We keep losing work at the fish farms and with the inshore contractors, because our small camera vehicles can look but can't do anything. I want a proper work-class underwater ROV: electric, on a tether, with a five-function arm. It inspects nets and moorings, carries probes, and picks up whatever is down there. It has to work at 600 m in salt water, among fish and loose rope. The pilot needs to see up, down and nearly all round, and to hold a steady distance from a net.

Numbers: at least 100 kgf of push ahead, 70 sideways and 60 up. The arm should reach 0.75 m from its base and lift 40 kg at full stretch, and its jaw must hold our tools, which have 19 mm handles. With the arm tucked in, keep the vehicle within 2.3 m by 1.35 m so that it fits the workboats. Their deck cranes are happy up to 650 kg, on one hook, and our lifting gear uses a shackle with a 25 mm pin. In the water it should be a few kilos light, so that it comes up by itself if the power goes. If the link drops, it must stop by itself. The surface unit and winch exist already: 3 kV, 400 Hz, three-phase, 16 kVA at most, through a 20 mm tether with fibres in it.

We'll build about 12 a year. I'd like to see each one cost us under €200,000 in parts and labour, with no more than €10,000 spent on tooling for the whole product. How and where things get made is up to you.

**Design reasoning**

**What the sea and the crane ask**

At 600 m the pressure is 1,025 × 9.81 × 600 = 6.0 MPa. Every closed space must either bear that or be filled. A sealed 50 mm box tube with 4 mm walls would not: its flat wall, 42 mm wide inside, would see 6.0 × 42² / (2 × 4²) = 330 MPa, above the yield of 6061-T6. So every frame tube is opened to the sea, mostly by 8 mm holes, and floods.

The second case is the lift. The parts add up to about 550 kg in air. The planning figure is 470 kg, but I size the lift for the higher one.

**Six equal thrusters**

Separate thrusters for each direction would need two of 490 N ahead, one of 690 N sideways and two of 294 N upright: three sizes to build and stock. Four level thrusters turned 35° off the keel need 981 / (4 cos 35°) = 299 N for the push ahead and 687 / (4 sin 35°) = 299 N for the push sideways. That angle suits both targets, and two upright thrusters of the same size give the heave. One design is then made 72 times a year, with left- and right-handed propellers.

A dry motor would put sea pressure on its shaft: 6.0 MPa on 15 mm is 1,060 N, three times the propeller's thrust. I fill the motor with oil instead. A rolling diaphragm and a sprung plunger keep the oil slightly above sea pressure, so an ordinary lip seal is enough. The motor gives 5 N m at 2,900 rpm, or 1.5 kW, straight to a 153 mm propeller. I expect about 350 N from it. Two 6002 bearings take the thrust, against a shaft shoulder one way and a circlip the other. Grilles at both ends of the duct keep out fish and rope thicker than their gaps, up to 21.5 mm at the inlet and 27.5 mm at the outlet. Thinner rope can still foul the propeller, so closer rings must be added.

**Three storeys, heavy below and light above**

Heavy units lie in a skid 1,350 by 1,200 mm, the level thrusters on a deck above it, and the float on top. The level ducts, 182 mm across, lie in a storey 196 mm high.

The frame is aluminium box, mostly 50 × 50 × 4, sawn and TIG welded. The same tube in stainless steel would weigh 3.8 kg more per metre in water and ask for 6 litres more foam. Keels and lift beams are 80 mm deep.

The foam must bear the depth, so it is closed-cell PVC of 400 kg/m³. A solid float of this outline would hold about 677 litres and lift 423 kg, far too much. I hollow it from below to about 396 litres, which lift 396 × 0.625 = 247 kg. It is routed, bonded and sprayed; a mould would break the tooling budget.

**One hook**

A 316 post, 80 × 50 × 5, rises through the float to a link for the 25 mm shackle pin. With the vehicle hanging 15° off plumb, the foot of the post sees 550 × 9.81 × sin 15° × 0.91 m = 1.27 kN m. Over a modulus of 17.9 cm³ that is 71 MPa. The weakest section is 125 mm higher, at the hole for the tether's bolt: 1.10 kN m over 13.4 cm³ is 82 MPa if its welded bush isn't counted, still under half of yield. The welded aluminium lift beams under the foot take the same moment with a lower yield, and their stress is still to be worked out. On the crane's hook, the tether carries none of the vehicle's weight: a woven stocking takes its pull into the post, and a restrictor stops it bending tighter than 220 mm.

**An arm that holds without power**

The load hangs in the jaw's notch, 675 mm from the shoulder pin: 40 × 9.81 × 0.675 = 265 N m, plus the arm itself. Electric joints would need large reducers and sealed housings out along the arm. A 25 mm ram at 140 bar pushes with 6.87 kN and weighs under 1 kg.

| Joint and position | Ram gives | 40 kg asks |
|---|---|---|
| Shoulder, level | 425 N m | 265 N m |
| Shoulder, 50° up, forearm level | 295 N m | 223 N m |
| Shoulder, 40° down, forearm 30° down | 309 N m | 221 N m |
| Elbow, weakest end of travel | 240 N m | 147 N m |

With the arm's own weight, the second line asks about 250 N m. Slew has at least 120 N m. The pins are 22 mm stainless steel in filled PPS bushes. Counterbalance valves hold the load if the pump stops. A bought wrist turns without end and works the jaw, whose notch is shaped for the 19 mm handle.

**Dry electronics, and eyes on the work**

Two housings, 180 mm across, each hold three motor drives and a control board. At the thinnest sealed wall, 9 mm, the hoop stress is 63 MPa. The tubes are drawn stock with turned ends; the boards slide out with the aft cap.

Two cameras sit on a pan and tilt head built from two like drives. The zoom camera, 2.3 kg at 95 mm, asks 2.1 N m in air; each drive is rated at 15 N m. The motor's 0.25 N m through a 100 to 1 strain wave gear allows for that, and the gear itself is rated at 24 N m. Pan travels 170° each way and tilt 90°. Two of the four lamps are aimed down at the arm's work. A bought Doppler log looks ahead and locks on the net, which gives the distance from it.

**Power, cables and hoses**

An oil-filled transformer-rectifier turns 3 kV into 300 V DC. Six thrusters at 6 A, the pump at 5 A and two converters at 0.7 A take 12.7 kW. At the tether that is √3 × 3,000 × 2.7 = 14.0 kVA.

Each thruster has one cable for power, sensors and earth. Cables run along a rail under each side of the deck. On 300 V the live half of every connector has the female contacts. Arm hoses are clipped along the links, with slack at the joints. The compass stands on a mast in the float's hollow, about 0.7 m from the drives.

**Putting it together and taking it apart**

The skid is welded and filled first: transformer, pump, valves, housings, then the arm. The deck drops on over four spigots with M12 bolts. Thrusters and camera head follow, then the float, lowered over the lift post and held by six M12 rods. Notches in the foam pass the level ducts with 5 mm to spare. Guard, lamps, lift link and sonar come last.

For service the cables that run up to the float are freed. The lift link, its cheeks and the tether grip come off, because cheeks and grip are wider than the float's well, and then the float, which stays threaded on the tether. A thruster then needs two U-bolts and one plug undone.

**Check against the brief**

| Target | Verdict |
|---|---|
| 600 m | To be tested: the housings' tubes hold by calculation, but caps and bought units need a pressure test. The foam is rated to exactly 600 m, with nothing spare, so a deeper grade must be chosen and the lift worked out again |
| Salt water | Not shown: zinc anodes guard frame and housings, but their life, and the guarding of aluminium propellers on stainless shafts, must be worked out |
| Fish and loose rope | Missed for rope thinner than the grilles' gaps: closer rings must be added |
| 100 / 70 / 60 kgf | To be tested: 117 / 82 / 71 if each thruster gives 350 N both ways. Sideways travel runs two of them astern |
| Reach 0.75 m | Met: 870 mm from the slew axis |
| 40 kg at full stretch | To be tested in water: shoulder and elbow hold by calculation, but the vehicle pitches, and slewing then has to lift the load too |
| 19 mm handles | Met: the notch shuts to 13 mm, so the fingers close on the handle first; grip to be tested |
| 2.3 × 1.35 m | Met: about 2.0 × 1.21 m, arm tucked in |
| 650 kg, one hook, 25 mm pin | Met for mass and pin: about 550 kg by estimate, to be weighed. Strength on one hook waits for the lift beams' sum |
| A few kilos light | To be tested with the jaw empty: 4 kg by estimate, trimmed with lead. Missed with 40 kg in the jaw, which stays shut without power: the vehicle is then 36 kg heavy and sinks. Question for the buyer: may the winch then haul it up by the tether? |
| 16 kVA, 20 mm tether | Met at rated currents: 14.0 kVA. The thrusters' short peaks of 12 A are to be tested. Six at once would take 6 × 12 × 300 V = 21.6 kW, which is too much, so each control board must hold its three drives to 18 A in all, a limit that isn't in the model yet: one can then surge only while the others ease off |
| View up, down, nearly round | Up and down met in drive travel; sight lines to be tested. Astern missed: the head hangs off the bow and looks back into the vehicle. A fixed camera must be added at the stern. The starboard multiplexer has a video input free, but every socket on the housings and junction boxes is taken, so a shared outlet and the cable's way aft are still to be worked out |
| Distance from a net | To be tested in a pen |
| Stops when the link drops | To be tested: the drives fall into reset and the valves centre |
| €200,000, €10,000 tooling | Not costed: parts, labour and tooling must be priced for 12 a year before release. Sawn box, routed foam, turned ducts and one thruster design serve it |

Three more points stay open. A free-swimming vehicle that lifts 40 kg at full stretch ahead will pitch about 30° nose down: 40 × 9.81 × 1.4 m = 550 N m, against 550 × 9.81 × 0.195 m = 1,050 N m times the sine of the angle. Sitting on its runners doesn't cure this, because in water it has no weight to hold it down. Drawing the load in close lessens the pitch. The arm has no joint sensors, so the pilot works by camera. Losing one housing loses the three thrusters on that side. The buyer must say whether he can work with these; if not, the model needs trim that shifts aft, joint sensors, and each side's thrusters shared between both housings.

The model that follows has no stern camera yet. Its release waits for that, for the other changes and sums named above, and for the buyer's answers.

design.py (build123d, millimetres) builds the pieces and their assembly, and ends with product, the parts list, where each made piece names the folder of its shop programs. Its other words: bodies: what moves as one, the first standing still; joins: how the copies of a body hold; joints: a tree, each at 0 in the pose drawn; stops: copies that meet at the end of a range; loops: pins that close a linkage; couples: gears, screws, belts and cables; cables: drawn only; order: each copy with the way it comes from, and how far; show: about six seconds of the product at work; yearly: how many are made in a year; spec: the ratings, loads, sizes and flows of such a product; drives: what moves each axis; tools: tool points with their payload; balances: it walks, flies, swims or balances; harnesses: wires and cables with their ends, holds and runs, cut to length; tolerances: datums, sizes and fits that matter, by piece. Part 1 of 5:

FILE: design.py
"""Electric work-class ROV: foam float, thruster deck, tool skid, camera head and a five-function hydraulic arm.

x runs aft from the skid's front face, y to starboard, z up from the runners.
"""
import math
from collections import namedtuple

from build123d import *


# ======================================================================== shared features
UP, DOWN, AFT, FORWARD, STARBOARD, PORT = (0, 0, 1), (0, 0, -1), (1, 0, 0), (-1, 0, 0), (0, 1, 0), (0, -1, 0)
SIDES, SIDE_NAMES = (-1, 1), ("port", "starboard")
ON_BASE = (Align.CENTER, Align.CENTER, Align.MIN)
HANGING = (Align.CENTER, Align.CENTER, Align.MAX)
UNF_5_8, UNF_7_16 = 15.88, 11.11  # 5/8-18 and 7/16-20 UNF, the threads of the bulkhead connectors
G_1_8 = 9.73  # ISO 228, the oil ports of the junction boxes
PITCH = {2.5: 0.45, 3: 0.5, 4: 0.7, 5: 0.8, 6: 1, 8: 1.25, 10: 1.5, 12: 1.75, UNF_5_8: 1.411, UNF_7_16: 1.27, G_1_8: 0.907}
CLEAR = {2.5: 2.9, 3: 3.4, 4: 4.5, 5: 5.5, 6: 6.6, 8: 9, 10: 11, 12: 13}  # ISO 273
COUNTERSINK = {4.5: 9.6, 6.6: 14.1}  # for ISO 10642 heads, by the clearance hole
DRILL_POINT = 0.3  # length of a 118 degree point, in diameters
REAMER_LEAD = 1  # how much deeper than the reamer a blind hole is drilled

# kind: through, blind, flat (flat-bottomed), ream, ream blind, sink (countersunk), tap (blind) or tap through
Bore = namedtuple("Bore", "at along d depth kind", defaults=["through"])
# outside, inside: corners (diameter, z, edge) with z rising; edge > 0 is a radius, < 0 a chamfer. grooves: (root diameter, z, width)
Turned = namedtuple("Turned", "outside inside grooves holes", defaults=[(), (), ()])
Tube = namedtuple("Tube", "length holes mitres w h wall", defaults=[(), (0, 0), 50, 50, 4])
Bracket = namedtuple("Bracket", "width foot rise t radius corner holes flanges", defaults=[1])
Saddle = namedtuple("Saddle", "d width drop top t holes")


def sin(degrees):
    return math.sin(math.radians(degrees))


def cos(degrees):
    return math.cos(math.radians(degrees))


def tan(degrees):
    return math.tan(math.radians(degrees))


def polar(radius, degrees):
    return radius * cos(degrees), radius * sin(degrees)


def tap_drill(d):
    return round(d - PITCH[d] + 0.001, 1)


def bolt_circle(count, radius, z, along, d, depth, kind="through", first=0):
    return [Bore((*polar(radius, first + k * 360 / count), z), along, d, depth, kind) for k in range(count)]


def radial_holes(count, radius, z, d, depth, kind="through", first=0):
    return [Bore((*polar(radius, a), z), (*polar(-1, a), 0), d, depth, kind) for a in (first + k * 360 / count for k in range(count))]


def plate_holes(spots, t, d, kind="through"):
    return [Bore((x, y, t), DOWN, d, t, kind) for x, y in spots]


def drill(holes):
    """Cuts the holes into the part that is being built, like ones as one pattern."""
    for d, depth, kind in dict.fromkeys(h[2:] for h in holes):
        with Locations(*[Plane(h.at, z_dir=h.along) for h in holes if h[2:] == (d, depth, kind)]):
            Cylinder(d / 2, depth, align=ON_BASE, mode=Mode.SUBTRACT)
            if kind == "sink":
                Cone(COUNTERSINK[d] / 2, d / 2, (COUNTERSINK[d] - d) / 2, align=ON_BASE, mode=Mode.SUBTRACT)
            if kind == "tap":
                d, depth = tap_drill(d), depth + 3 * PITCH[d]
                Cylinder(d / 2, depth, align=ON_BASE, mode=Mode.SUBTRACT)
            if kind == "ream blind":
                d, depth = round(d, 1) - 0.2, depth + REAMER_LEAD
                Cylinder(d / 2, depth, align=ON_BASE, mode=Mode.SUBTRACT)
            if kind in ("tap", "blind", "ream blind"):
                with Locations((0, 0, depth)):
                    Cone(d / 2, 0, DRILL_POINT * d, align=ON_BASE, mode=Mode.SUBTRACT)


def outline(corners, plane=Plane.XY):
    """A sketch through corners (x, y, edge): edge > 0 rounds the corner, edge < 0 chamfers it."""
    turning = sum(a[0] * b[1] - a[1] * b[0] for a, b in zip(corners, [*corners[1:], corners[0]]))
    with BuildSketch(plane) as sketch:
        Polygon(*[c[:2] for c in (corners if turning > 0 else corners[::-1])], align=None)
        for x, y, edge in (c for c in corners if len(c) == 3):
            corner = sketch.vertices().sort_by_distance((x, y, 0))[0]
            if edge > 0:
                fillet(corner, edge)
            else:
                chamfer(corner, -edge)
    return sketch.sketch


def around(bosses):
    """A sketch drawn taut round bosses (x, y, radius), which are listed anticlockwise."""
    pairs = list(zip(bosses, [*bosses[1:], bosses[0]]))
    normals = [math.degrees(math.atan2(b[1] - a[1], b[0] - a[0]) - math.acos((a[2] - b[2]) / math.dist(a[:2], b[:2]))) for a, b in pairs]
    rim = lambda boss, angle: Vector(boss[:2]) + Vector(polar(boss[2], angle))
    with BuildSketch() as sketch:
        with BuildLine():
            for k, (a, b) in enumerate(pairs):
                if a[2]:
                    ThreePointArc(rim(a, normals[k - 1]), rim(a, normals[k - 1] + (normals[k] - normals[k - 1]) % 360 / 2), rim(a, normals[k]))
                Line(rim(a, normals[k]), rim(b, normals[k]))
        make_face()
    return sketch.sketch


def half_section(piece):
    """The sketch that a turned piece is revolved from."""
    inside = piece.inside or [(0, piece.outside[0][1]), (0, piece.outside[-1][1])]
    return outline([(d / 2, *rest) for d, *rest in [*piece.outside, *inside[::-1]]], Plane.XZ)


def turned(piece):
    with BuildPart() as part:
        revolve(half_section(piece), Axis.Z)
        for root, z, width in piece.grooves:
            with BuildSketch(Plane.XY.offset(z)):
                Circle(root)
                Circle(root / 2, mode=Mode.SUBTRACT)
            extrude(amount=width, mode=Mode.SUBTRACT)
        drill(piece.holes)
    return part.part


def sleeve(d, bore, length):
    return Turned([(d, 0, -0.3), (d, length, -0.3)], [(bore, 0), (bore, length)])


def ring(d, bore, z, length):
    """Adds a plain ring to the part that is being built."""
    with BuildSketch(Plane.XY.offset(z)) as face:
        Circle(d / 2)
        Circle(bore / 2, mode=Mode.SUBTRACT)
    extrude(face.sketch, amount=length)


def box_tube(tube):
    """A length of box section along x, mitred across y."""
    with BuildPart() as part:
        with BuildSketch(Plane.YZ.offset(-tube.w)):
            RectangleRounded(tube.w, tube.h, tube.wall)
            Rectangle(tube.w - 2 * tube.wall, tube.h - 2 * tube.wall, mode=Mode.SUBTRACT)
        extrude(amount=tube.length + 2 * tube.w)
        split(bisect_by=Plane((0, 0, 0), z_dir=(*polar(1, -tube.mitres[0]), 0)), keep=Keep.TOP)
        split(bisect_by=Plane((tube.length, 0, 0), z_dir=(*polar(1, -tube.mitres[1]), 0)), keep=Keep.BOTTOM)
        drill(tube.holes)
    return part.part


def bent_bracket(b):
    """A foot that lies on z = 0 from x = -foot to 0, with a flange bent up at x = 0, or at both ends."""
    far = [(-b.foot, b.t), (-b.foot, 0)]
    if b.flanges == 2:
        far = [(b.t - b.foot, b.t, b.radius), (b.t - b.foot, b.rise), (-b.foot, b.rise), (-b.foot, 0, b.radius + b.t)]
    with BuildPart() as part:
        extrude(outline([(0, 0, b.radius + b.t), (0, b.rise), (-b.t, b.rise), (-b.t, b.t, b.radius), *far], Plane.XZ), amount=b.width / 2, both=True)
        fillet(part.edges().filter_by(Axis.X).group_by(Axis.Z)[-1], b.corner)
        if b.flanges == 1:
            fillet(part.edges().filter_by(Axis.Z).group_by(Axis.X)[0], b.corner)
        drill(b.holes)
    return part.part


def saddle_for(d, width, drop, top, t, bolts, size):
    """A block under a round body whose axis is z: it reaches from y = -drop to -top, and has two holes, bolts apart."""
    return Saddle(d, width, drop, top, t, [Bore((s * bolts / 2, -drop, t / 2), (0, 1, 0), CLEAR[size], drop - top) for s in SIDES])


def saddle(s):
    with BuildPart() as part:
        with BuildSketch():
            with Locations((0, -(s.drop + s.top) / 2)):
                RectangleRounded(s.width, s.drop - s.top, 4)
            Circle(s.d / 2, mode=Mode.SUBTRACT)
        extrude(amount=s.t)
        drill(s.holes)
    return part.part


U_BOLT_ROD, U_BOLT_THREAD = 8, 25


def u_bolt(d, leg):
    """Goes over a round body whose axis is z, legs toward -y."""
    r = (d + U_BOLT_ROD) / 2
    with BuildPart() as part:
        with BuildLine() as path:
            Line((r, -leg), (r, 0))
            ThreePointArc((r, 0), (0, r), (-r, 0))
            Line((-r, 0), (-r, -leg))
        with BuildSketch(Plane((r, -leg, 0), z_dir=(0, 1, 0))):
            Circle(U_BOLT_ROD / 2)
        sweep(path=path.line)
    return part.part


# ======================================================================== standard parts
CAP_HEAD = {2.5: (4.5, 2), 3: (5.5, 2.5), 4: (7, 3), 5: (8.5, 4), 6: (10, 5), 8: (13, 6)}  # ISO 4762: head, key
BUTTON_HEAD = {3: (5.7, 1.65, 2), 4: (7.6, 2.2, 2.5), 5: (9.5, 2.75, 3), 6: (10.5, 3.3, 4), 8: (14, 4.4, 5)}  # ISO 7380: head, height, key
HEXAGON = {5: (8, 3.5, 6.2), 6: (10, 4, 7), 8: (13, 5.3, 9.2), 10: (16, 6.4, 11.4), 12: (18, 7.5, 14.4)}  # flats, ISO 4017 head, ISO 7040 nut
BEARINGS = {"6001": (12, 28, 8), "6002": (15, 32, 9), "6805": (25, 37, 7), "688": (8, 16, 5)}


def key_socket(z, key, depth):
    with BuildSketch(Plane.XY.offset(z)) as socket:
        RegularPolygon(key / 2, 6, major_radius=False)
    extrude(socket.sketch, amount=-depth, mode=Mode.SUBTRACT)


def make_cap_screw(d, length):
    head, key = CAP_HEAD[d]
    with BuildPart() as screw:
        revolve(half_section(Turned([(d, -length, -d / 10), (d, 0), (head, 0), (head, d, -d / 10)])), Axis.Z)
        key_socket(d, key, 0.55 * d)
    return screw.part


def make_button_screw(d, length):
    head, height, key = BUTTON_HEAD[d]
    with BuildPart() as screw:
        revolve(half_section(Turned([(d, -length, -d / 10), (d, 0), (head, 0), (head, height, 0.9 * height)])), Axis.Z)
        key_socket(height, key, 0.6 * height)
    return screw.part


def make_countersunk_screw(d, length):
    with BuildPart() as screw:
        revolve(half_section(Turned([(d, -length, -d / 10), (d, -0.62 * d), (2.24 * d, 0)])), Axis.Z)
        key_socket(0, BUTTON_HEAD[d][2], 0.44 * d)
    return screw.part


def make_set_screw(d, length):
    with BuildPart() as screw:
        Cylinder(d / 2, length, align=HANGING)
        key_socket(0, d / 2, 0.65 * d)
    return screw.part


def make_bolt(d, length):
    flats, height, _ = HEXAGON[d]
    with BuildPart() as bolt:
        with BuildSketch():
            RegularPolygon(flats / 2, 6, major_radius=False)
        extrude(amount=height)
        Cylinder(d / 2, length, align=HANGING)
    return bolt.part


def make_locknut(d):
    flats, _, height = HEXAGON[d]
    with BuildPart() as nut:
        with BuildSketch():
            RegularPolygon(flats / 2, 6, major_radius=False)
        extrude(amount=0.74 * height)
        Cylinder(0.45 * flats, height, align=ON_BASE)
        Hole(d / 2)
    return nut.part


def make_inner_ring(size):
    bore, d, width = BEARINGS[size]
    with BuildPart() as part:
        ring(bore + 0.32 * (d - bore), bore, 0, width)
    return part.part


def make_outer_ring(size):
    bore, d, width = BEARINGS[size]
    with BuildPart() as part:
        ring(d, bore + 0.32 * (d - bore) + 0.4, 0, width)
        chamfer(part.edges().filter_by(GeomType.CIRCLE).group_by(SortBy.RADIUS)[-1], 0.3)
    return part.part


def make_o_ring(bore, cord):
    with BuildPart() as part:
        Torus((bore + cord) / 2, cord / 2)
    return part.part


BONDED_SEAL_T, PORT_SEAL_T = 1, 2
BONDED_SEALS = {4: (7, 4.5, BONDED_SEAL_T), 5: (9, 5.7, BONDED_SEAL_T), G_1_8: (15.9, 10.4, PORT_SEAL_T)}


def make_bonded_seal(d):
    outside, bore, t = BONDED_SEALS[d]
    with BuildPart() as seal:
        ring(outside, bore, 0, t)
    return seal.part


CLIP_T, CLIP_W, CLIP_LEG = 2, 9, 9


def make_clip(d):
    """DIN 3016, rubber-lined: the screw is at the origin, the cable runs along x."""
    with BuildPart() as clip:
        extrude(around([(0, 0, CLIP_W / 2), *[(x, -CLIP_LEG - d / 2, 0) for x in pair(0, CLIP_W)]]), amount=CLIP_T)
        with Locations(Pos(0, -CLIP_LEG - d / 2, d / 2 + CLIP_T + 0.2) * Rot(0, 90, 0)):
            Cylinder(d / 2 + CLIP_T, CLIP_W)
            Hole(d / 2)
        Hole(CLEAR[4] / 2)
    return clip.part


def clip_holes(spots, along, wall):
    return [Bore(at, along, 4, wall, "tap through") for at in spots]


# Wet-mate connectors; on 300 V the side that the supply reaches is always the female one. Sizes: thread, hexagon, locking thread, sleeve, length of the plug, cable
Connector = namedtuple("Connector", "thread flats lock sleeve length cable")
POWER, SIGNAL = Connector(UNF_5_8, 22, 20, 26, 56, 11), Connector(UNF_7_16, 16, 14, 19, 42, 8)
SOCKET_STEM, SOCKET_HEX, SOCKET_NOSE = 10, 6, 12
ELBOW_HEIGHT, ELBOW_REACH = 33, 40


def socket(c):
    with BuildPart() as part:
        with BuildSketch():
            RegularPolygon(c.flats / 2, 6, major_radius=False)
        extrude(amount=SOCKET_HEX)
        Cylinder(c.lock / 2, SOCKET_HEX + SOCKET_NOSE, align=ON_BASE)
        Cylinder(c.thread / 2, SOCKET_STEM, align=HANGING)
    return part.part


def plug_body(c, length, tip):
    return Turned([(c.sleeve, 0, -1), (c.sleeve, 20, -1), (c.lock, 20), (tip, length, 1)], [(c.lock, 0), (c.lock, SOCKET_NOSE + 1), (0, SOCKET_NOSE + 1), (0, length)])


def make_power_socket():
    return socket(POWER)


def make_signal_socket():
    return socket(SIGNAL)


def make_feed_socket():
    return socket(POWER)


def make_feed_plug():
    return make_power_plug()


def make_motor_socket():
    return socket(POWER)


def make_motor_plug():
    return make_power_plug()


def make_fibre_socket():
    return socket(SIGNAL)


def make_fibre_plug():
    return make_signal_plug()


def make_power_plug():
    return turned(plug_body(POWER, POWER.length, POWER.cable + 3))


def make_signal_plug():
    return turned(plug_body(SIGNAL, SIGNAL.length, SIGNAL.cable + 3))


def make_elbow_plug():
    with BuildPart() as plug:
        revolve(half_section(plug_body(POWER, ELBOW_HEIGHT + 10, POWER.lock)), Axis.Z)
        with BuildSketch(Plane.YZ):
            with Locations((0, ELBOW_HEIGHT)):
                Circle(POWER.cable / 2 + 2)
        extrude(amount=ELBOW_REACH)
    return plug.part


# ======================================================================== layout
LENGTH, WIDTH, TUBE = 1350, 1200, 50
SKID_TOP, POST_TOP, DECK_TOP, EAVE, CROWN = 150, 340, 520, 716, 1020
SIDE_Y, SPAN = (WIDTH - TUBE) / 2, WIDTH - 2 * TUBE
BOW_X, STERN_X = TUBE / 2, LENGTH - TUBE / 2
ARM_BEARER_X, FORE_BEARER_X, AFT_BEARER_X, PUMP_BEARER_X = 145, 425, 835, 1130
FORE_BEAM_X, AFT_BEAM_X, DECK_END = 295, 875, 1395
LIFT_X, LIFT_BEAMS, LIFT_BOLTS, TETHER_Y = 570, 100, 110, -55
POD_X, POD_Y, POD_Z = 490, 430, 250  # fore end of the pressure tubes
SLEW_X, SLEW_Y, ARM_FOOT = -20, 450, 50
PAN_X, PAN_Y, HEAD_FOOT, HEAD_BOLTS, HEAD_ROWS = -330, -130, 400, 60, 22
VECTOR, THRUST_Z = 35, (DECK_TOP + EAVE) / 2  # the level thrusters' angle to the keel, and their height
FORE_DUCT, AFT_DUCT, LIFT_DUCT = (267, 445), (1290, 370), (510, 400, 835)  # middles of the starboard ducts
THRUSTER_FOOT = THRUST_Z - DECK_TOP
DUCT_Z, DUCT_LENGTH, CRADLE_Z = 30, 70, (-120, -75)  # along a thruster's shaft
MOTOR_D, SOCKET_Z = 80, -167
CRADLE_SEAT, CRADLE_T = 78, 20  # the grooves in which cradles and U-bolts take the thrust
TRANSFORMER_Y, HYDRAULICS_Y, LOG_Y, GAUGE_Y, COMPENSATOR_Y, RESERVOIR_Y, FILTER_X = -40, 215, -130, -470, 200, -50, 555
BOX_Y, BOX_BOLTS = 210, 160  # the junction boxes
TRIM_Y, BALLAST_Y, BOND_Y = 440, -235, -60  # the seats for lead; the frame's earth boss
TRIM_PLACES = [(PUMP_BEARER_X, BALLAST_Y), (PUMP_BEARER_X, -TRIM_Y)]  # both offset the arm; the first comes off for a tool
FOOT_PITCH = 70  # between the two bolts of a small unit
ANODE_X, ANODE_BOLTS = 570, [(-20, 25), (15, 25), (15, 125)]


def thruster_places(side):
    """Fore, aft and vertical thruster of one side: z is the shaft, -y the foot."""
    middle = Pos(0, 0, -DUCT_Z - DUCT_LENGTH / 2)
    level = lambda x, y, heading: Pos(x, side * y, THRUST_Z) * Rot(0, 0, 90 + side * heading) * Rot(90, 0, 0) * middle
    return level(*FORE_DUCT, VECTOR), level(*AFT_DUCT, -VECTOR), Pos(LIFT_DUCT[0], side * LIFT_DUCT[1], LIFT_DUCT[2]) * Rot(0, 0, 90 - side * 90) * middle


def spot(place, *point):
    return tuple((place * Pos(*point)).position)


def cradle_bolts(place):
    return [spot(place, s * (CRADLE_SEAT + U_BOLT_ROD) / 2, -THRUSTER_FOOT, z) for z in CRADLE_Z for s in SIDES]


# ======================================================================== skid and deck: 50 x 50 x 4 box, 80 deep where it takes the lift; free-flooding
RAMP_ANGLE, BLOCK_X = 40, (320, 730, 1130)
WALL, DRAIN, ACCESS, PAD_T = 4, 8, 15, 8
WELD_BUSH_D = {8: 18, 10: 18, 12: 22}  # by the bolt that passes through a tube
RUNNER_X = 2 * TUBE / tan(RAMP_ANGLE) + TUBE / 2 * tan(RAMP_ANGLE / 2)
KEEL_X, KEEL_Y = FORE_BEAM_X + TUBE / 2, LIFT_DUCT[1] - THRUSTER_FOOT - PAD_T - TUBE / 2
KEEL_H, BRACE_RUN = 80, 210
LEG_BOLT = 45  # above and below the joint of skid and deck
FORE_POST_Y, AFT_POST_Y = 420, 545
CABLE_RAIL_Y, CABLE_RAIL_D, CABLE_RAIL_WALL = 400, 16, 2
CABLE_RAIL_X, CABLE_RAIL_L = 180, 820  # ends clear of the thrusters' nuts
FLOAT_RODS = [(x, s * y) for x, y in ((BOW_X, 60), (FORE_BEAM_X, 190), (AFT_BEAM_X, 330)) for s in SIDES]


def drains(*places, height=TUBE):
    """Through both walls: the sea comes in below while the air leaves above, and runs out again on deck."""
    return [Bore((x, 0, s * height / 2), (0, 0, -s), DRAIN, 6) for x in places for s in SIDES]


def vents(*places):
    return [Bore((x, s * TUBE / 2, 0), (0, -s, 0), DRAIN, 6) for x in places for s in SIDES]


def bushed_holes(places, size):
    return [Bore((x, 0, TUBE / 2), DOWN, WELD_BUSH_D[size], TUBE) for x in places]


def screw_seats(places, toward, size=TUBE, rows=(0,)):
    """An M8 screw bears inside the wall on that side, so that it can't crush the tube; it goes in through the opposite wall."""
    walls = ((Vector(toward), CLEAR[8]), (-Vector(toward), ACCESS))
    return [Bore(tuple(Vector(x, 0, z) + out * size / 2), tuple(-out), d, 6) for out, d in walls for x in places for z in rows]


def athwart(*ys):
    """Places along a cross tube, which starts at the port side."""
    return [y + SPAN / 2 for y in ys]


def pair(middle, pitch=FOOT_PITCH):
    return [middle + s * pitch / 2 for s in SIDES]


def weld_bush(size, length=TUBE):
    """Keeps a bolt from crushing the tube; welded in its chamfers and dressed flush"""
    return Turned([(WELD_BUSH_D[size] - 0.1, z, -2.5) for z in (0, length)], [(CLEAR[size], z) for z in (0, length)])


def rod_holes(beam_x):
    return bushed_holes(athwart(*[y for x, y in FLOAT_RODS if x == beam_x]), 12)


POD_D, LINER_T, LINER_W = 180, 3, 14
POD_STRAP = POD_D + 2 * LINER_T  # a rubber liner keeps each U-bolt off the anodising
POD_BOLTS = [y for s in SIDES for y in pair(s * POD_Y, POD_STRAP + U_BOLT_ROD)]
ARM_BOLTS = bushed_holes(athwart(*pair(SLEW_Y, ARM_FOOT)), 10)
SMALL_WELD_BUSH, WELD_BUSH, LARGE_WELD_BUSH, LIFT_BUSH = weld_bush(8), weld_bush(10), weld_bush(12), weld_bush(12, KEEL_H)
END_DRAINS = drains(*athwart(*pair(0, SPAN - 40)))
# Holes in runners and rails open into each ramp, block, post and leg, so that no tube ends blind against another
RUNNER = Tube(LENGTH - 2 * RUNNER_X, [Bore((ANODE_X + x - RUNNER_X, 0, TUBE / 2), DOWN, WELD_BUSH_D[10], TUBE) for x, _ in ANODE_BOLTS[:2]]
              + vents(*[x - RUNNER_X for x in (*pair(LENGTH / 2, 1030), *BLOCK_X)]), (RAMP_ANGLE / 2, -RAMP_ANGLE / 2))
RAMP = Tube(1.5 * TUBE / sin(RAMP_ANGLE), drains(40), (RAMP_ANGLE / 2, RAMP_ANGLE - 90))
SKID_BLOCK = Tube(TUBE, [Bore((TUBE / 2, 0, -TUBE / 2), UP, DRAIN, 6)])
SKID_RAIL = Tube(LENGTH, [Bore((ANODE_X + ANODE_BOLTS[2][0], TUBE / 2, 0), PORT, WELD_BUSH_D[10], TUBE)] + drains(BOW_X, *BLOCK_X, STERN_X) + vents(*pair(LENGTH / 2, 1190)))
SKID_POST = Tube(POST_TOP - SKID_TOP, [Bore((POST_TOP - SKID_TOP - LEG_BOLT, 0, TUBE / 2), DOWN, CLEAR[12], 6), Bore((15, 0, -TUBE / 2), UP, DRAIN, 6), *vents(75)])
BOW_TUBE = Tube(SPAN, ARM_BOLTS + END_DRAINS + drains(SPAN / 2))
ARM_BEARER = Tube(SPAN, ARM_BOLTS + screw_seats(athwart(*pair(HYDRAULICS_Y), *pair(LOG_Y), *pair(GAUGE_Y)), UP) + END_DRAINS)
POD_BEARER = Tube(SPAN, bushed_holes(athwart(*POD_BOLTS), 8) + screw_seats(athwart(*pair(HYDRAULICS_Y), *pair(TRANSFORMER_Y, 2 * FOOT_PITCH)), UP)
                  + clip_holes([(x, 0, TUBE / 2) for x in athwart(-293, 293)], DOWN, WALL) + drains(*athwart(*pair(0, 270))))
STERN_TUBE = Tube(SPAN, screw_seats(athwart(*pair(HYDRAULICS_Y)), UP) + screw_seats(athwart(*pair(-TRIM_Y), *pair(BALLAST_Y), *pair(TRIM_Y)), DOWN) + END_DRAINS)
DECK_LEG = Tube(DECK_TOP - TUBE - POST_TOP, [Bore((LEG_BOLT, 0, TUBE / 2), DOWN, CLEAR[12], 6)])
FORE_RAIL = Tube(KEEL_X, drains(BOW_X))
AFT_RAIL_X = AFT_BEAM_X - TUBE / 2
AFT_RAIL = Tube(DECK_END - AFT_RAIL_X, vents(*[x - AFT_RAIL_X for x in (925, 1080, 1235, STERN_X, DECK_END - TUBE / 2)]) + drains(STERN_X - AFT_RAIL_X)[:1])
BOW_BEAM = Tube(SPAN, rod_holes(BOW_X) + screw_seats(athwart(*pair(-BOX_Y, BOX_BOLTS), *pair(BOX_Y, BOX_BOLTS)), DOWN) + screw_seats(athwart(*pair(PAN_Y, HEAD_BOLTS)), STARBOARD, rows=pair(0, HEAD_ROWS))
                + END_DRAINS)
FORE_BEAM = Tube(SPAN, rod_holes(FORE_BEAM_X) + clip_holes([(x, 0, -TUBE / 2) for x in athwart(-10, 130, 235, -235)], UP, WALL) + END_DRAINS + drains(*athwart(60)))
AFT_BEAM = Tube(SPAN, rod_holes(AFT_BEAM_X) + screw_seats(athwart(*pair(COMPENSATOR_Y), *pair(-COMPENSATOR_Y)), DOWN) + END_DRAINS)
STERN_BEAM = Tube(SPAN, screw_seats(athwart(*pair(RESERVOIR_Y)), DOWN) + drains(*athwart(*pair(0, SPAN - 120))))
KEEL_L = AFT_RAIL_X - KEEL_X
KEEL = Tube(KEEL_L, screw_seats(pair(FILTER_X - KEEL_X), DOWN, KEEL_H) + drains(*pair(KEEL_L / 2, KEEL_L - 40), height=KEEL_H), h=KEEL_H)
BRACE_L = BRACE_RUN / cos(45)
BRACE = Tube(BRACE_L, drains(*pair(BRACE_L / 2, 180)), (-45, 45))
LIFT_SPAN = 2 * KEEL_Y - TUBE
LIFT_BEAM = Tube(LIFT_SPAN, [Bore((x, (LIFT_BOLTS - LIFT_BEAMS) / 2, KEEL_H / 2), DOWN, WELD_BUSH_D[12], KEEL_H) for x in pair(LIFT_SPAN / 2, LIFT_BOLTS)]
                 + drains(*pair(LIFT_SPAN / 2, 360), height=KEEL_H) + clip_holes([(LIFT_SPAN / 2, 0, -KEEL_H / 2)], UP, WALL), h=KEEL_H)
POST_VENTS = (20, EAVE - DECK_TOP - 8)  # the float shuts the posts' tops
FORE_POST = Tube(EAVE - DECK_TOP, [*[Bore((x, 0, -15), UP, DRAIN, 5) for x in POST_VENTS], *clip_holes([(x, y, 15) for x, y in ((60, -28), (85, 0), (60, 28))], DOWN, WALL)], w=100, h=30)
AFT_POST = Tube(EAVE - DECK_TOP, [Bore((x, 0, -12.5), UP, DRAIN, 5) for x in POST_VENTS], h=25, wall=3)
# The compass stands in the float's hollow, 0.7 m from the drive boards and the rectifier
MAST, COMPASS_Z = 30, 815
COMPASS_MAST = Tube(COMPASS_Z + 55 - DECK_TOP, screw_seats(pair(COMPASS_Z - DECK_TOP), UP, MAST) + drains(12, height=MAST) + clip_holes([(80, 0, MAST / 2)], DOWN, WALL), w=MAST, h=MAST)
# The frame's earth: the penetrator's O-ring keeps the sea from its thread in the welded boss, and its lead is moulded in
EARTH_BOSS_L, PENETRATOR_L = 34, 34
EARTH_BOSS = Turned([(28, 0), (28, EARTH_BOSS_L, -1)], holes=[Bore((0, 0, EARTH_BOSS_L), DOWN, 10, SOCKET_STEM + 3, "tap")])
# A spigot lies in post and leg, bolted tight against their fore walls. Each deck's legs are tacked on while they stand on its own skid
SPIGOT_BAR, SPIGOT_LEAD = 40, 4
SPIGOT_HOLES = [Bore((-SPIGOT_BAR / 2, 0, z), AFT, 12, 24, "tap") for z in pair(0, 2 * LEG_BOLT)]


def make_runner():
    return box_tube(RUNNER)


def make_ramp():
    return box_tube(RAMP)


def make_skid_block():
    return box_tube(SKID_BLOCK)


def make_skid_rail():
    return box_tube(SKID_RAIL)


def make_skid_post():
    return box_tube(SKID_POST)


def make_bow_tube():
    return box_tube(BOW_TUBE)


def make_arm_bearer():
    return box_tube(ARM_BEARER)


def make_pod_bearer():
    return box_tube(POD_BEARER)


def make_stern_tube():
    return box_tube(STERN_TUBE)


def make_deck_leg():
    return box_tube(DECK_LEG)


def make_fore_rail():
    return box_tube(FORE_RAIL)


def make_aft_rail():
    return box_tube(AFT_RAIL)


def make_bow_beam():
    return box_tube(BOW_BEAM)


def make_fore_beam():
    return box_tube(FORE_BEAM)


def make_aft_beam():
    return box_tube(AFT_BEAM)


def make_stern_beam():
    return box_tube(STERN_BEAM)


def make_keel():
    return box_tube(KEEL)


def make_brace():
    return box_tube(BRACE)


def make_lift_beam():
    return box_tube(LIFT_BEAM)


def make_fore_post():
    return box_tube(FORE_POST)


def make_aft_post():
    return box_tube(AFT_POST)


def make_compass_mast():
    return box_tube(COMPASS_MAST)


def make_earth_boss():
    return turned(EARTH_BOSS)


def make_earth_penetrator():
    with BuildPart() as penetrator:
        add(socket(SIGNAL._replace(thread=EARTH_BOSS.holes[0].d)))
        Cone(6.5, 4.5, PENETRATOR_L, align=ON_BASE)
    return penetrator.part


def make_small_weld_bush():
    return turned(SMALL_WELD_BUSH)


def make_weld_bush():
    return turned(WELD_BUSH)


def make_large_weld_bush():
    return turned(LARGE_WELD_BUSH)


def make_spigot():
    with BuildPart() as spigot:
        Box(SPIGOT_BAR, SPIGOT_BAR, 3 * LEG_BOLT)
        chamfer(spigot.edges().group_by(Axis.Z)[-1], SPIGOT_LEAD)
        drill(SPIGOT_HOLES)
    return spigot.part


def make_cable_rail():
    with BuildPart() as rail:
        ring(CABLE_RAIL_D, CABLE_RAIL_D - 2 * CABLE_RAIL_WALL, 0, CABLE_RAIL_L)
    return rail.part


# Thruster pads, drawn where they lie on the starboard side; the port ones are turned over
FORE_PAD_HOLES = plate_holes([p[:2] for p in cradle_bolts(thruster_places(1)[0])], PAD_T, CLEAR[8])
AFT_PAD_HOLES = plate_holes([p[:2] for p in cradle_bolts(thruster_places(1)[1])], PAD_T, CLEAR[8])
LIFT_PAD_HOLES = plate_holes([p[::2] for p in cradle_bolts(thruster_places(1)[2])], PAD_T, CLEAR[8])
PLUG_WAY = 34


def level_pad(x0, x1, y0, y1, place, holes):
    with BuildPart() as pad:
        extrude(outline([(x0, y0, -8), (x1, y0, -8), (x1, y1, -8), (x0, y1, -8)]), amount=PAD_T)
        drill(holes + plate_holes([spot(place, 0, 0, SOCKET_Z)[:2]], PAD_T, PLUG_WAY))
    return pad.part


def make_fore_pad():
    return level_pad(TUBE, FORE_BEAM_X - TUBE / 2, 270, 440, thruster_places(1)[0], FORE_PAD_HOLES)


def make_aft_pad():
    return level_pad(1065, LENGTH - TUBE, 385, SPAN / 2, thruster_places(1)[1], AFT_PAD_HOLES)


# Two ribs make a channel of the vertical thruster's pad, which is welded all round to the keel's side: full thrust gives 2 MPa at that weld.
LIFT_PAD_W, LIFT_PAD_Z, PAD_RIB_GAP, PAD_RIB_H = 156, (DECK_TOP - KEEL_H + 12, EAVE - 4), 124, 50


def make_lift_pad():
    (x0, x1), (low, high) = pair(LIFT_DUCT[0], LIFT_PAD_W), LIFT_PAD_Z
    with BuildPart() as pad:
        extrude(outline([(x0, low, 8), (x1, low, 8), (x1, high, 8), (x0, high, 8)]), amount=PAD_T)
        drill(LIFT_PAD_HOLES)
    return pad.part


def make_pad_rib():
    low, high = LIFT_PAD_Z[0] + PAD_T, LIFT_PAD_Z[1] - PAD_T
    with BuildPart() as rib:
        extrude(outline([(0, low), (20, low, 6), (PAD_RIB_H, DECK_TOP - 10, 20), (PAD_RIB_H, DECK_TOP + 50, 60), (16, high, 6), (0, high)]), amount=PAD_T)
    return rib.part


ANODE_HOLES = [Bore((x, 0, z), STARBOARD, CLEAR[10], 25) for x, z in ANODE_BOLTS]


def make_anode():
    with BuildPart() as anode:
        extrude(outline([(-70, 8, 8), (70, 8, 8), (40, 142, 8), (-40, 142, 8)], Plane.XZ), amount=-25)
        drill(ANODE_HOLES)
    return anode.part


# ======================================================================== lift fitting
LIFT_T, CHEEK_T, LIFT_TOP, SHACKLE_Z = 20, 8, 1165, 1445
POST_L, POST_W, POST_WALL, LIFT_FOOT, LIFT_FOOT_T = 80, 50, 5, (150, 170), 15
POST_ROOT, PACKER_T = DECK_TOP + LIFT_FOOT_T, (POST_W - LIFT_T) / 2
POST_BOLTS, LINK_BOLTS = [(0, 1070), (0, 1135)], [(-22, 1250), (22, 1250)]
TETHER_D, GRIP_Y, GRIP_Z, GRIP_T, GRIP_BOLTS = 20, -60, 1170, 60, (110, 32)
# The stocking takes the tether's pull into the post. The grip holds its bend restrictor, which hangs limp and locks at eleven diameters, whichever way the tether trails.
STOCKING_EYE, STOCKING_NECK, STOCKING_L, THIMBLE_T = 660, 60, 300, 8
RESTRICTOR_D, RESTRICTOR_R, RESTRICTOR_ARC, RESTRICTOR_TIP, RESTRICTOR_HEADING = 30, 220, 100, 20, -102
COLLAR_D, COLLAR_T, PEG_D, PEG_L = 38, 6, 10, 8
COLLAR_PLAY = 0.5  # between the grip and each collar
RESTRICTOR_ROOT = GRIP_T + COLLAR_T
LIFT_POST = Tube(LIFT_TOP - POST_ROOT, [Bore((z - POST_ROOT, -POST_W / 2, 0), STARBOARD, WELD_BUSH_D[12], POST_W) for z in (STOCKING_EYE, *[z for _, z in POST_BOLTS])], w=POST_W, h=POST_L, wall=POST_WALL)
POST_BUSH = weld_bush(12, POST_W)
LIFT_FOOT_HOLES = plate_holes([(x, y) for x in pair(0, LIFT_BOLTS) for y in pair(0, LIFT_BOLTS)], LIFT_FOOT_T, CLEAR[12])
GRIP_DROP, GRIP_GAP = -GRIP_Y - POST_W / 2 - CHEEK_T, 1
GRIP_SCREWS = [(x, z) for x in pair(0, GRIP_BOLTS[0]) for z in pair(GRIP_T / 2, GRIP_BOLTS[1])]
TETHER_GRIP = Saddle(RESTRICTOR_D, 144, GRIP_DROP, GRIP_GAP / 2, GRIP_T, [Bore((x, -GRIP_DROP, z), STARBOARD, CLEAR[8], GRIP_DROP) for x, z in GRIP_SCREWS])
TETHER_GRIP.holes.append(Bore((0, -GRIP_DROP, GRIP_T / 2), STARBOARD, PEG_D, GRIP_DROP - TETHER_D / 2))
RESTRICTOR_END = Pos(RESTRICTOR_R, 0, RESTRICTOR_ROOT) * Rot(0, RESTRICTOR_ARC, 0) * Pos(-RESTRICTOR_R, 0, 0)
LIFT_CHEEK_HOLES = plate_holes(POST_BOLTS + LINK_BOLTS, CHEEK_T, CLEAR[12]) + plate_holes([(x, GRIP_Z + z) for x, z in GRIP_SCREWS], CHEEK_T, 8, "tap through")
LIFT_PACKER_HOLES = plate_holes(LINK_BOLTS, PACKER_T, CLEAR[12])
SHACKLE_PIN, LINK_WINDOW, LINK_WINDOW_Z = 25, (50, 120), 1350


def make_tether_grip():
    return saddle(TETHER_GRIP)


def make_bend_restrictor():
    """The grip clamps it between two collars, and two pegs key it. Root and tip are moulded to the tether; the links between them lie under a smooth sleeve"""
    low, high = -COLLAR_PLAY, GRIP_T + COLLAR_PLAY
    root = Turned([(COLLAR_D, -COLLAR_T, 2), (COLLAR_D, low), (RESTRICTOR_D, low), (RESTRICTOR_D, high), (COLLAR_D, high), (COLLAR_D, RESTRICTOR_ROOT, 2)],
                  [(TETHER_D, -COLLAR_T, 2), (TETHER_D, RESTRICTOR_ROOT)])
    tip = turned(Turned([(RESTRICTOR_D, 0), (TETHER_D + 3, RESTRICTOR_TIP)], [(TETHER_D, 0), (TETHER_D, RESTRICTOR_TIP, 1)]))
    with BuildPart() as restrictor:
        revolve(half_section(root), Axis.Z)
        with Locations(*[Rot(0, 0, -RESTRICTOR_HEADING) * Plane((0, s * (RESTRICTOR_D / 2 - 2), GRIP_T / 2), z_dir=(0, s, 0)).location for s in SIDES]):
            Cylinder(PEG_D / 2 - 0.05, PEG_L + 2, align=ON_BASE)
        with BuildSketch(Plane.XY.offset(RESTRICTOR_ROOT)) as links:
            Circle(RESTRICTOR_D / 2)
            Circle(TETHER_D / 2 + 1, mode=Mode.SUBTRACT)
        revolve(links.sketch, Axis((RESTRICTOR_R, 0, RESTRICTOR_ROOT), STARBOARD), RESTRICTOR_ARC)
        add(tip.moved(RESTRICTOR_END))
    return restrictor.part


def make_grip_washer():
    with BuildPart() as washer:
        ring(24, 8.4, 0, PIN_WASHER_T)  # ISO 7093
    return washer.part


def make_cable_stocking():
    """Its thimble lies against the post, round the origin; the woven sleeve is plain"""
    axis = TETHER_Y + POST_W / 2
    with BuildPart() as stocking:
        with BuildSketch(Plane.XZ):
            Circle(16)
        extrude(amount=THIMBLE_T)
        for y, z in ((-THIMBLE_T / 2, 12), (axis + TETHER_D / 2 + 3, STOCKING_NECK + 10)):
            with BuildSketch(Plane((0, y, z))):
                Circle(3)
        loft()
        with Locations((0, axis, STOCKING_NECK)):
            Cylinder(TETHER_D / 2 + 1.5, STOCKING_L, align=ON_BASE)
            Cylinder(TETHER_D / 2 + 4, 20, align=ON_BASE)
            Cylinder(TETHER_D / 2, STOCKING_L, align=ON_BASE, mode=Mode.SUBTRACT)
        drill([Bore((0, 0, 0), PORT, CLEAR[12], THIMBLE_T)])
    return stocking.part


def make_lift_post():
    return box_tube(LIFT_POST)


def make_post_bush():
    return turned(POST_BUSH)


def make_lift_bush():
    return turned(LIFT_BUSH)


def make_lift_foot():
    with BuildPart() as foot:
        with BuildSketch():
            RectangleRounded(*LIFT_FOOT, 15)
            Circle(10, mode=Mode.SUBTRACT)  # drains the post
            with Locations((0, TETHER_Y + 4 - TETHER_D)):
                SlotCenterToCenter(2 * TETHER_D, TETHER_D + 14, rotation=90, mode=Mode.SUBTRACT)
        extrude(amount=LIFT_FOOT_T)
        drill(LIFT_FOOT_HOLES)
    return foot.part


def make_lift_packer():
    with BuildPart() as packer:
        with BuildSketch():
            with Locations((0, LINK_BOLTS[0][1])):
                RectangleRounded(88, 56, 15)
        extrude(amount=PACKER_T)
        drill(LIFT_PACKER_HOLES)
    return packer.part


def make_lift_cheek():
    with BuildPart() as cheek:
        extrude(outline([(-85, 1040, 15), (85, 1040, 15), (80, 1225, 30), (45, 1280, 15), (-45, 1280, 15), (-80, 1225, 30)]), amount=CHEEK_T)
        with BuildSketch():
            with Locations(*[(x, 1125) for x in pair(0, 104)]):
                SlotOverall(80, 22, rotation=90)
        extrude(amount=CHEEK_T, mode=Mode.SUBTRACT)
        drill(LIFT_CHEEK_HOLES)
    return cheek.part


LIFT_LINK_HOLES = plate_holes(LINK_BOLTS, LIFT_T, CLEAR[12]) + plate_holes([(0, SHACKLE_Z)], LIFT_T, SHACKLE_PIN + 1)


def make_lift_link():
    with BuildPart() as link:
        extrude(around([(-24, 1240, 20), (24, 1240, 20), (0, SHACKLE_Z - 12, 48)]), amount=LIFT_T)
        with BuildSketch():
            with Locations((0, LINK_WINDOW_Z)):
                RectangleRounded(*LINK_WINDOW, 20)
        extrude(amount=LIFT_T, mode=Mode.SUBTRACT)
        drill(LIFT_LINK_HOLES)
    return link.part


SHACKLE_BAR, SHACKLE_RISE = 20, 62


def make_shackle():
    r = (LIFT_T + SHACKLE_BAR) / 2 + 1
    with BuildPart() as bow:
        with BuildLine(Plane.YZ) as path:
            Line((r, 20), (r, SHACKLE_RISE))
            ThreePointArc((r, SHACKLE_RISE), (0, SHACKLE_RISE + r), (-r, SHACKLE_RISE))
            Line((-r, SHACKLE_RISE), (-r, 20))
        with BuildSketch(Plane((0, r, 20))):
            Circle(SHACKLE_BAR / 2)
        sweep(path=path.line)
        with Locations(*[Location((0, s * r, 0), (90, 0, 0)) for s in SIDES]):
            Cylinder(26, SHACKLE_BAR + 2)
            Hole(SHACKLE_PIN / 2)
    return bow.part


def make_shackle_pin():
    half = LIFT_T / 2 + SHACKLE_BAR + 2
    return turned(Turned([(SHACKLE_PIN, -half - 3, -1), (SHACKLE_PIN, half), (38, half), (38, half + 14, 4)]))


# ======================================================================== float: subsea PVC foam, sprayed with polyurethane
FOAM_GRADE = "closed-cell subsea PVC foam, 400 kg/m3, rated to 600 m"
# x, half width, underside, top, radius of the eave, width of the shoulder
FLOAT_ROWS = [
    (-338, 395, 876, 918, 6, 30), (-326, 440, 846, 944, 14, 55), (-290, 482, 808, 973, 22, 85), (-230, 521, 768, 994, 26, 110),
    (-150, 552, 733, 1006, 24, 125), (-50, 573, 715, 1014, 18, 130), (120, 580, 715, 1021, 16, 130), (400, 580, 715, 1021, 16, 130),
    (600, 580, 715, 1021, 2, 130), (830, 580, 715, 1021, 2, 130), (1010, 580, 715, 1021, 14, 130), (1125, 580, 715, 1002, 14, 115),
    (1250, 579, 715, 932, 14, 80), (1335, 577, 715, 881, 14, 54), (1370, 568, 719, 853, 14, 40), (1392, 548, 734, 824, 12, 28),
]
FLOAT_SECTIONS = 40
WAIST, TUCK, FULLNESS = 0.39, 0.04, 1.3  # the widest line and the tuck under it, as shares of the height; weight of the shoulder's conic
THROAT_Z, FLARE = LIFT_DUCT[2], 4.5  # bays and well open out above and below their throat
BAY_R, BAY_MOUTH, BAY_LIP_Y, WELL_R = 110, 150, 550, 65
TROUGH_AT, TROUGH_LEAN, TROUGH_W, TROUGH_R = (-300, 0, 850), 42, 560, 90
STRAP_X, STRAP_Y, STRAP_Z, STRAP_LEAN = 525, 557, 963, 26
STRAP_L, STRAP_W, STRAP_T = 465, 50, 5
STRAP_HOLES = plate_holes([(s * x, 0) for s in SIDES for x in (175, 212)], STRAP_T, CLEAR[6])
SONAR_AT, SONAR_FLANGE, SONAR_BOLTS = (-87, -380, 1002), 120, 50
GUARD_Y, GUARD_SEAT, GUARD_FOOT_W, GUARD_SCREWS = 400, 946, 70, (-270, -200)
WASHER_SEAT, WASHER_D, WASHER_T, SLEEVE_D, SLEEVE_WALL = 990, 50, 4, 22, 4
INSERT_D, INSERT_L = 16, 30
CORE_NOSE, CORE_HALF, CORE_T, SCOOP_R, SCOOP_LIP = -90, 568, THRUSTER_FOOT, 120, 78
CORE_BAY_Y = KEEL_Y + 5
DUCT_PASS, DUCT_PASS_R = 5, 15  # the foam is rigid: room round each level duct as the float is lowered
# Core and float are hollow and flood from below, so that the vehicle is only just buoyant and floats level; air leaves by the lift well
CORE_WALL, HOLLOW_END, HOLLOW_STEPS = 30, 1100, [(30, 97), (40, 177)]  # wall and depth
ROOF = EAVE + HOLLOW_STEPS[-1][1]


def strap_place(side):
    return Pos(STRAP_X, side * STRAP_Y, STRAP_Z) * Rot(-side * (90 - STRAP_LEAN), 0, 0)


INSERT_PLACES = (
    [strap_place(s) * Pos(h.at[0], 0, 0) for s in SIDES for h in STRAP_HOLES]
    + [Pos(x, s * GUARD_Y, GUARD_SEAT) for s in SIDES for x in GUARD_SCREWS]
    + [Pos(SONAR_AT) * Pos(*polar(SONAR_BOLTS, a)) for a in (90, 210, 330)]
)
INSERT_HOLES = [Bore(spot(p, 0, 0, 0), tuple(-p.z_axis.direction), INSERT_D, INSERT_L + 1, "blind") for p in INSERT_PLACES]
SLEEVE_HOLES = [Bore((x, y, WASHER_SEAT), DOWN, SLEEVE_D + 0.5, WASHER_SEAT - ROOF) for x, y in FLOAT_RODS]
FLOAT_INSERT = Turned([(INSERT_D - 0.2, -INSERT_L, -1), (INSERT_D - 0.2, 0, -0.3)], grooves=[(13, -24, 4), (13, -14, 4)], holes=[Bore((0, 0, 0), DOWN, 6, 18, "tap")])


def even_rows(rows, count):
    """Rows at even steps, on curves that pass through the given ones and never overshoot them."""
    steps = [math.hypot(b[0] - a[0], 2 * max(abs(v - u) for u, v in zip(a[1:4], b[1:4]))) for a, b in zip(rows, rows[1:])]
    rates = [[(v - u) / h for u, v in zip(a, b)] for a, b, h in zip(rows, rows[1:], steps)]
    slopes = [rates[0], *([2 * p * q / (p + q) if p * q > 0 else 0 for p, q in zip(a, b)] for a, b in zip(rates, rates[1:])), rates[-1]]
    for i in range(count):
        s, k = i * sum(steps) / (count - 1), 0
        while k < len(steps) - 1 and s > steps[k]:
            s, k = s - steps[k], k + 1
        t, h = s / steps[k], steps[k]
        yield [(1 + 2 * t) * (1 - t) ** 2 * a + t * (1 - t) ** 2 * h * p + t * t * (3 - 2 * t) * b + t * t * (t - 1) * h * q
               for a, b, p, q in zip(rows[k], rows[k + 1], slopes[k], slopes[k + 1])]


def float_section(x, half, low, high, eave, shoulder):
    waist, tuck = low + WAIST * (high - low), TUCK * (high - low)
    knee = (low + waist) / 2
    with BuildSketch(Plane.YZ.offset(x)) as section:
        with BuildLine():
            Line((tuck + eave - half, low), (half - tuck - eave, low))
            for s in SIDES:
                above_eave = (s * (half - tuck + tuck * eave / (knee - low)), low + eave)
                Bezier((s * (half - tuck - eave), low), (s * (half - tuck), low), above_eave)
                Bezier(above_eave, (s * half, knee), (s * half, waist))
                Bezier((s * half, waist), (s * half, high), (s * (half - shoulder), high), weights=[1, FULLNESS, 1])
            Line((half - shoulder, high), (shoulder - half, high))
        make_face()
    return section.sketch


def float_skin():
    with BuildPart() as skin:
        loft([float_section(*row) for row in even_rows(FLOAT_ROWS, FLOAT_SECTIONS)])
    return skin.part


def flared(radius):
    """Heights and radii of an opening through the float."""
    return [(z, radius + abs(z - THROAT_Z) * tan(FLARE)) for z in (EAVE - 5, THROAT_Z, CROWN + 5)]


def thruster_bay(side):
    lip = BAY_LIP_Y - LIFT_DUCT[1]
    with BuildPart() as bay:
        for z, r in flared(BAY_R):
            with BuildSketch(Plane((LIFT_DUCT[0], side * LIFT_DUCT[1], z), x_dir=(side, 0, 0), z_dir=UP)):
                with BuildLine():
                    out = lip + BAY_MOUTH - r
                    RadiusArc((-BAY_MOUTH, out), (-r, lip), BAY_MOUTH - r)
                    Line((-r, lip), (-r, 0))
                    ThreePointArc((-r, 0), (0, -r), (r, 0))
                    Line((r, 0), (r, lip))
                    RadiusArc((r, lip), (BAY_MOUTH, out), BAY_MOUTH - r)
                    Polyline((BAY_MOUTH, out), (BAY_MOUTH, 2 * lip), (-BAY_MOUTH, 2 * lip), (-BAY_MOUTH, out))
                make_face()
        loft(ruled=True)
    return bay.part

def lift_well():
    with BuildPart() as well:
        revolve(Pos(LIFT_X, 0, 0) * half_section(Turned([(2 * r, z) for z, r in flared(WELL_R)])), Axis((LIFT_X, 0, 0), UP))
    return well.part


def lamp_trough():
    """The hollow between the two lobes of the nose."""
    with BuildPart() as trough:
        with BuildSketch(Plane(TROUGH_AT, x_dir=STARBOARD, z_dir=(sin(TROUGH_LEAN), 0, cos(TROUGH_LEAN))).offset(-40)):
            RectangleRounded(TROUGH_W, 4 * TROUGH_R, TROUGH_R, align=(Align.CENTER, Align.MIN))
        extrude(amount=280)
    return trough.part


def strap_seat(side):
    """A flat on the shoulder that runs out at both ends."""
    with BuildPart() as seat:
        with BuildSketch(Plane(strap_place(side) * Rot(90, 0, 0))):
            RectangleRounded(STRAP_L + 80, 120, 40, align=(Align.CENTER, Align.MIN))
        extrude(amount=0.8 * STRAP_W, both=True)
    return seat.part


def float_seats():
    """The level floors under washers, sonar and guard feet."""
    with BuildSketch(Plane.XY.offset(WASHER_SEAT)) as washers:
        with Locations(*FLOAT_RODS):
            Circle(WASHER_D / 2 + 3)
    with BuildSketch(Plane(SONAR_AT)) as sonar:
        Circle(SONAR_FLANGE / 2 + 2)
    with BuildSketch(Plane.XY.offset(GUARD_SEAT)) as feet:
        with Locations(*[(GUARD_SCREWS[0], s * GUARD_Y) for s in SIDES]):
            RectangleRounded(190, GUARD_FOOT_W + 4, 14)
    return [*washers.sketch.faces(), *sonar.sketch.faces(), *feet.sketch.faces()]


def float_body():
    with BuildPart() as foam:
        add(float_skin())
        split(bisect_by=Plane.XY.offset(EAVE), keep=Keep.TOP)
        split(bisect_by=Plane.XY.offset(CROWN), keep=Keep.BOTTOM)
        for hollow in (lamp_trough(), lift_well(), *map(strap_seat, SIDES), *map(thruster_bay, SIDES)):
            add(hollow, mode=Mode.SUBTRACT)
    return foam.part


def float_block(*beyond):
    """The float is routed in three blocks that meet at the lift well, and are bonded and sprayed over."""
    with BuildPart() as foam:
        add(float_body())
        extrude(float_seats(), amount=CROWN - GUARD_SEAT, dir=UP, mode=Mode.SUBTRACT)
        for face, depth in float_hollow():
            extrude(Pos(0, 0, EAVE) * face, amount=depth, dir=UP, mode=Mode.SUBTRACT)
        drill(SLEEVE_HOLES + INSERT_HOLES)
        for direction in beyond:
            split(bisect_by=Plane((LIFT_X, 0, 0), z_dir=direction))
    return foam.part


def make_port_float():
    return float_block(FORWARD, PORT)


def make_starboard_float():
    return float_block(FORWARD, STARBOARD)


def make_aft_float():
    return float_block(AFT)


def core_plan(wall=0, lip=SCOOP_LIP, end=LENGTH):
    """The foam between deck and eave: what the four water ways and the two bays leave, or the room that a wall leaves inside it."""
    fore = lambda x: FORE_DUCT[1] + (x - FORE_DUCT[0]) * tan(VECTOR) - (lip + wall) / cos(VECTOR)
    aft = lambda x: AFT_DUCT[1] - (x - AFT_DUCT[0]) * tan(VECTOR) - (lip + wall) / cos(VECTOR)
    x0, x1 = pair(LIFT_DUCT[0], 2 * (BAY_R + (THROAT_Z - EAVE) * tan(FLARE) + wall))
    nose, bay, side = CORE_NOSE + wall, CORE_BAY_Y - wall, CORE_HALF - wall
    half = [(nose, fore(nose), 30), (x0, fore(x0), 25 if wall else 10), (x0, bay, 25 if wall else 40), (x1, bay, 40), (x1, side, 25 if wall else 14),
            (end - (side - aft(end)) / tan(VECTOR), side, 60), (end, aft(end), 30)]
    return outline(half + [(x, -y, r) for x, y, r in half[::-1]])


def core_outline():
    """The lips of the scoops are notched behind the level ducts, which pass there as the float goes on or comes off."""
    with BuildSketch() as plan:
        add(core_plan())
        with Locations(*[Pos(x, s * y) * Rot(0, 0, s * heading) for (x, y), heading in ((FORE_DUCT, VECTOR), (AFT_DUCT, -VECTOR)) for s in SIDES]):
            RectangleRounded(DUCT_LENGTH + 2 * (DUCT_PASS + DUCT_PASS_R), DUCT_D + 2 * DUCT_PASS, DUCT_PASS_R, mode=Mode.SUBTRACT)
    return plan.sketch


def core_opening():
    return core_plan(CORE_WALL, SCOOP_R, LENGTH - CORE_WALL)


def float_hollow():
    return [(core_plan(wall, end=HOLLOW_END - wall).face(), depth) for wall, depth in HOLLOW_STEPS]


def water_ways():
    """Round scoops along the level thrusters."""
    ways = []
    for side in SIDES:
        for place, start, length in zip(thruster_places(side), (-480, -560), (690, 800)):
            with BuildPart() as way:
                with Locations(Pos(0, 0, -DECK_TOP) * place * Pos(0, 0, start) * Rot(0, 0, 90)):
                    Cylinder(SCOOP_R, length, align=ON_BASE)
            ways.append(way.part)
    return ways


def make_float_core():
    """Two of these are bonded face to face, so that no scoop is an undercut."""
    with BuildPart() as core:
        extrude(core_outline(), amount=CORE_T)
        add(water_ways(), mode=Mode.SUBTRACT)
        extrude(core_opening(), amount=CORE_T, mode=Mode.SUBTRACT)
    return core.part


def make_float_insert():
    return turned(FLOAT_INSERT)


def make_crush_sleeve():
    with BuildPart() as tube:
        ring(SLEEVE_D, SLEEVE_D - 2 * SLEEVE_WALL, 0, WASHER_SEAT - DECK_TOP)
    return tube.part


def make_float_washer():
    with BuildPart() as washer:
        ring(WASHER_D, CLEAR[12], 0, WASHER_T)
    return washer.part


FLOAT_ROD_L = 560


def make_float_rod():
    with BuildPart() as rod:
        Cylinder(6, FLOAT_ROD_L, align=HANGING)
    return rod.part


def make_bay_strap():
    with BuildPart() as strap:
        with BuildSketch():
            RectangleRounded(STRAP_L, STRAP_W, 12)
        extrude(amount=STRAP_T)
        drill(STRAP_HOLES)
    return strap.part


# ======================================================================== bow guard
HOOP_D, HOOP_WALL, HOOP_R = 30, 3, 90
HOOP_ROOT, HOOP_CORNER, HOOP_FRONT, HOOP_SWEEP = -330, -475, -570, 55  # x of its ends, first corners and front bar; angle of the first bends
HOOP_KNEE = GUARD_Y - (HOOP_CORNER - HOOP_FRONT) * tan(HOOP_SWEEP)
GUARD_FOOT_T, GUARD_CLAMP_X, GUARD_CLAMP_BOLTS = 12, -362, 48
GUARD_CLAMP = saddle_for(HOOP_D, GUARD_FOOT_W, 23, 0.5, 50, GUARD_CLAMP_BOLTS, 6)
GUARD_CLAMP.holes.append(Bore((0, -GUARD_CLAMP.drop, GUARD_CLAMP.t / 2), (0, 1, 0), CLEAR[6], 10))  # this screw pins the hoop
HOOP_Z = GUARD_SEAT + GUARD_FOOT_T + GUARD_CLAMP.drop
GUARD_FOOT_HOLES = plate_holes([(x, 0) for x in GUARD_SCREWS], GUARD_FOOT_T, CLEAR[6]) + plate_holes([(GUARD_CLAMP_X, y) for y in (0, *pair(0, GUARD_CLAMP_BOLTS))], GUARD_FOOT_T, 6, "tap through")
GUARD_FOOT_HOLES += clip_holes([(-301, y, GUARD_FOOT_T) for y in pair(0, 36)], DOWN, GUARD_FOOT_T)
HOOP_HOLES = [Bore((GUARD_CLAMP_X, s * GUARD_Y, HOOP_D / 2), DOWN, CLEAR[6], HOOP_D) for s in SIDES]
LAMP_BAR_X, LAMP_BAR_L, BAR = -505, 880, 30
LAMP_BAR_Z = HOOP_Z - (HOOP_D + BAR) / 2
LAMP_Y, BOW_CAMERA_Y, ALTIMETER_Y = (-210, -80, 80, 210), 310, 405
# The outer lamps shine ahead. The inner two light the arm's work: the screw in the bar clamps a bracket's swing, the one in the lamp's foot its dip.
LAMP_AIMS = dict(zip(LAMP_Y[1:3], ((0, 65), (45, 55))))  # to starboard, down
LAMP_BRACKET = Bracket(76, 44, 74, 5, 7, 10, [Bore((-28, -20, 0), UP, CLEAR[8], 5), Bore((0, 20, 56), FORWARD, CLEAR[8], 5)])
LAMP_BAR = Tube(LAMP_BAR_L, screw_seats([y + LAMP_BAR_L / 2 for y in (*LAMP_Y, BOW_CAMERA_Y, ALTIMETER_Y)], DOWN, BAR)
                + clip_holes([(LAMP_BAR_L / 2 - 250, -BAR / 2, 0)], STARBOARD, WALL), w=BAR, h=BAR)


def make_guard_hoop():
    half = [(HOOP_ROOT, GUARD_Y), (HOOP_CORNER, GUARD_Y), (HOOP_FRONT, HOOP_KNEE)]
    with BuildPart() as hoop:
        with BuildLine() as path:
            FilletPolyline(*half, *[(x, -y) for x, y in half[::-1]], radius=HOOP_R)
        with BuildSketch(Plane((HOOP_ROOT, GUARD_Y, 0), z_dir=FORWARD)):
            Circle(HOOP_D / 2)
            Circle(HOOP_D / 2 - HOOP_WALL, mode=Mode.SUBTRACT)
        sweep(path=path.line)
        drill(HOOP_HOLES)
    return hoop.part


def make_lamp_bar():
    return box_tube(LAMP_BAR)


def make_lamp_bracket():
    return bent_bracket(LAMP_BRACKET)


def make_guard_clamp():
    return saddle(GUARD_CLAMP)


def make_guard_foot():
    x0, x1 = GUARD_CLAMP_X - 28, GUARD_SCREWS[1] + 20
    with BuildPart() as foot:
        with BuildSketch():
            with Locations(((x0 + x1) / 2, 0)):
                RectangleRounded(x1 - x0, GUARD_FOOT_W, 12)
        extrude(amount=GUARD_FOOT_T)
        drill(GUARD_FOOT_HOLES)
    return foot.part


# ======================================================================== thruster: oil-filled, direct drive; z is the shaft, 0 the nose end of the tube
MOTOR_L, MOTOR_BORE, SPIGOT_D, SPIGOT_L = 150, 71, 70.95, 22  # H8/f7
MOTOR_MOUTH, MOTOR_STEP = 72.4, 10.5  # the O-rings pass the screw holes unsqueezed
TAIL_SEAT = 9  # leaves the 6001 bearing 1 mm to float
STATOR_D, STATOR_BORE, STACK, STACK_Z, END_TURNS, AIR_GAP, ROTOR_BORE = 70, 48, 72, -108, 8, 0.6, 20
NOSE_END, TAIL_END, DOME_END = 52, -185, -220
GRILLE_T, GRILLE_PILOT, GRILLE_HUB_BOLTS, GRILLE_RIM_BOLTS = 4, 48, 29, 85
GRILLE_SEAT, TAIL_FACE = DUCT_Z - GRILLE_T, SPIGOT_L - MOTOR_L
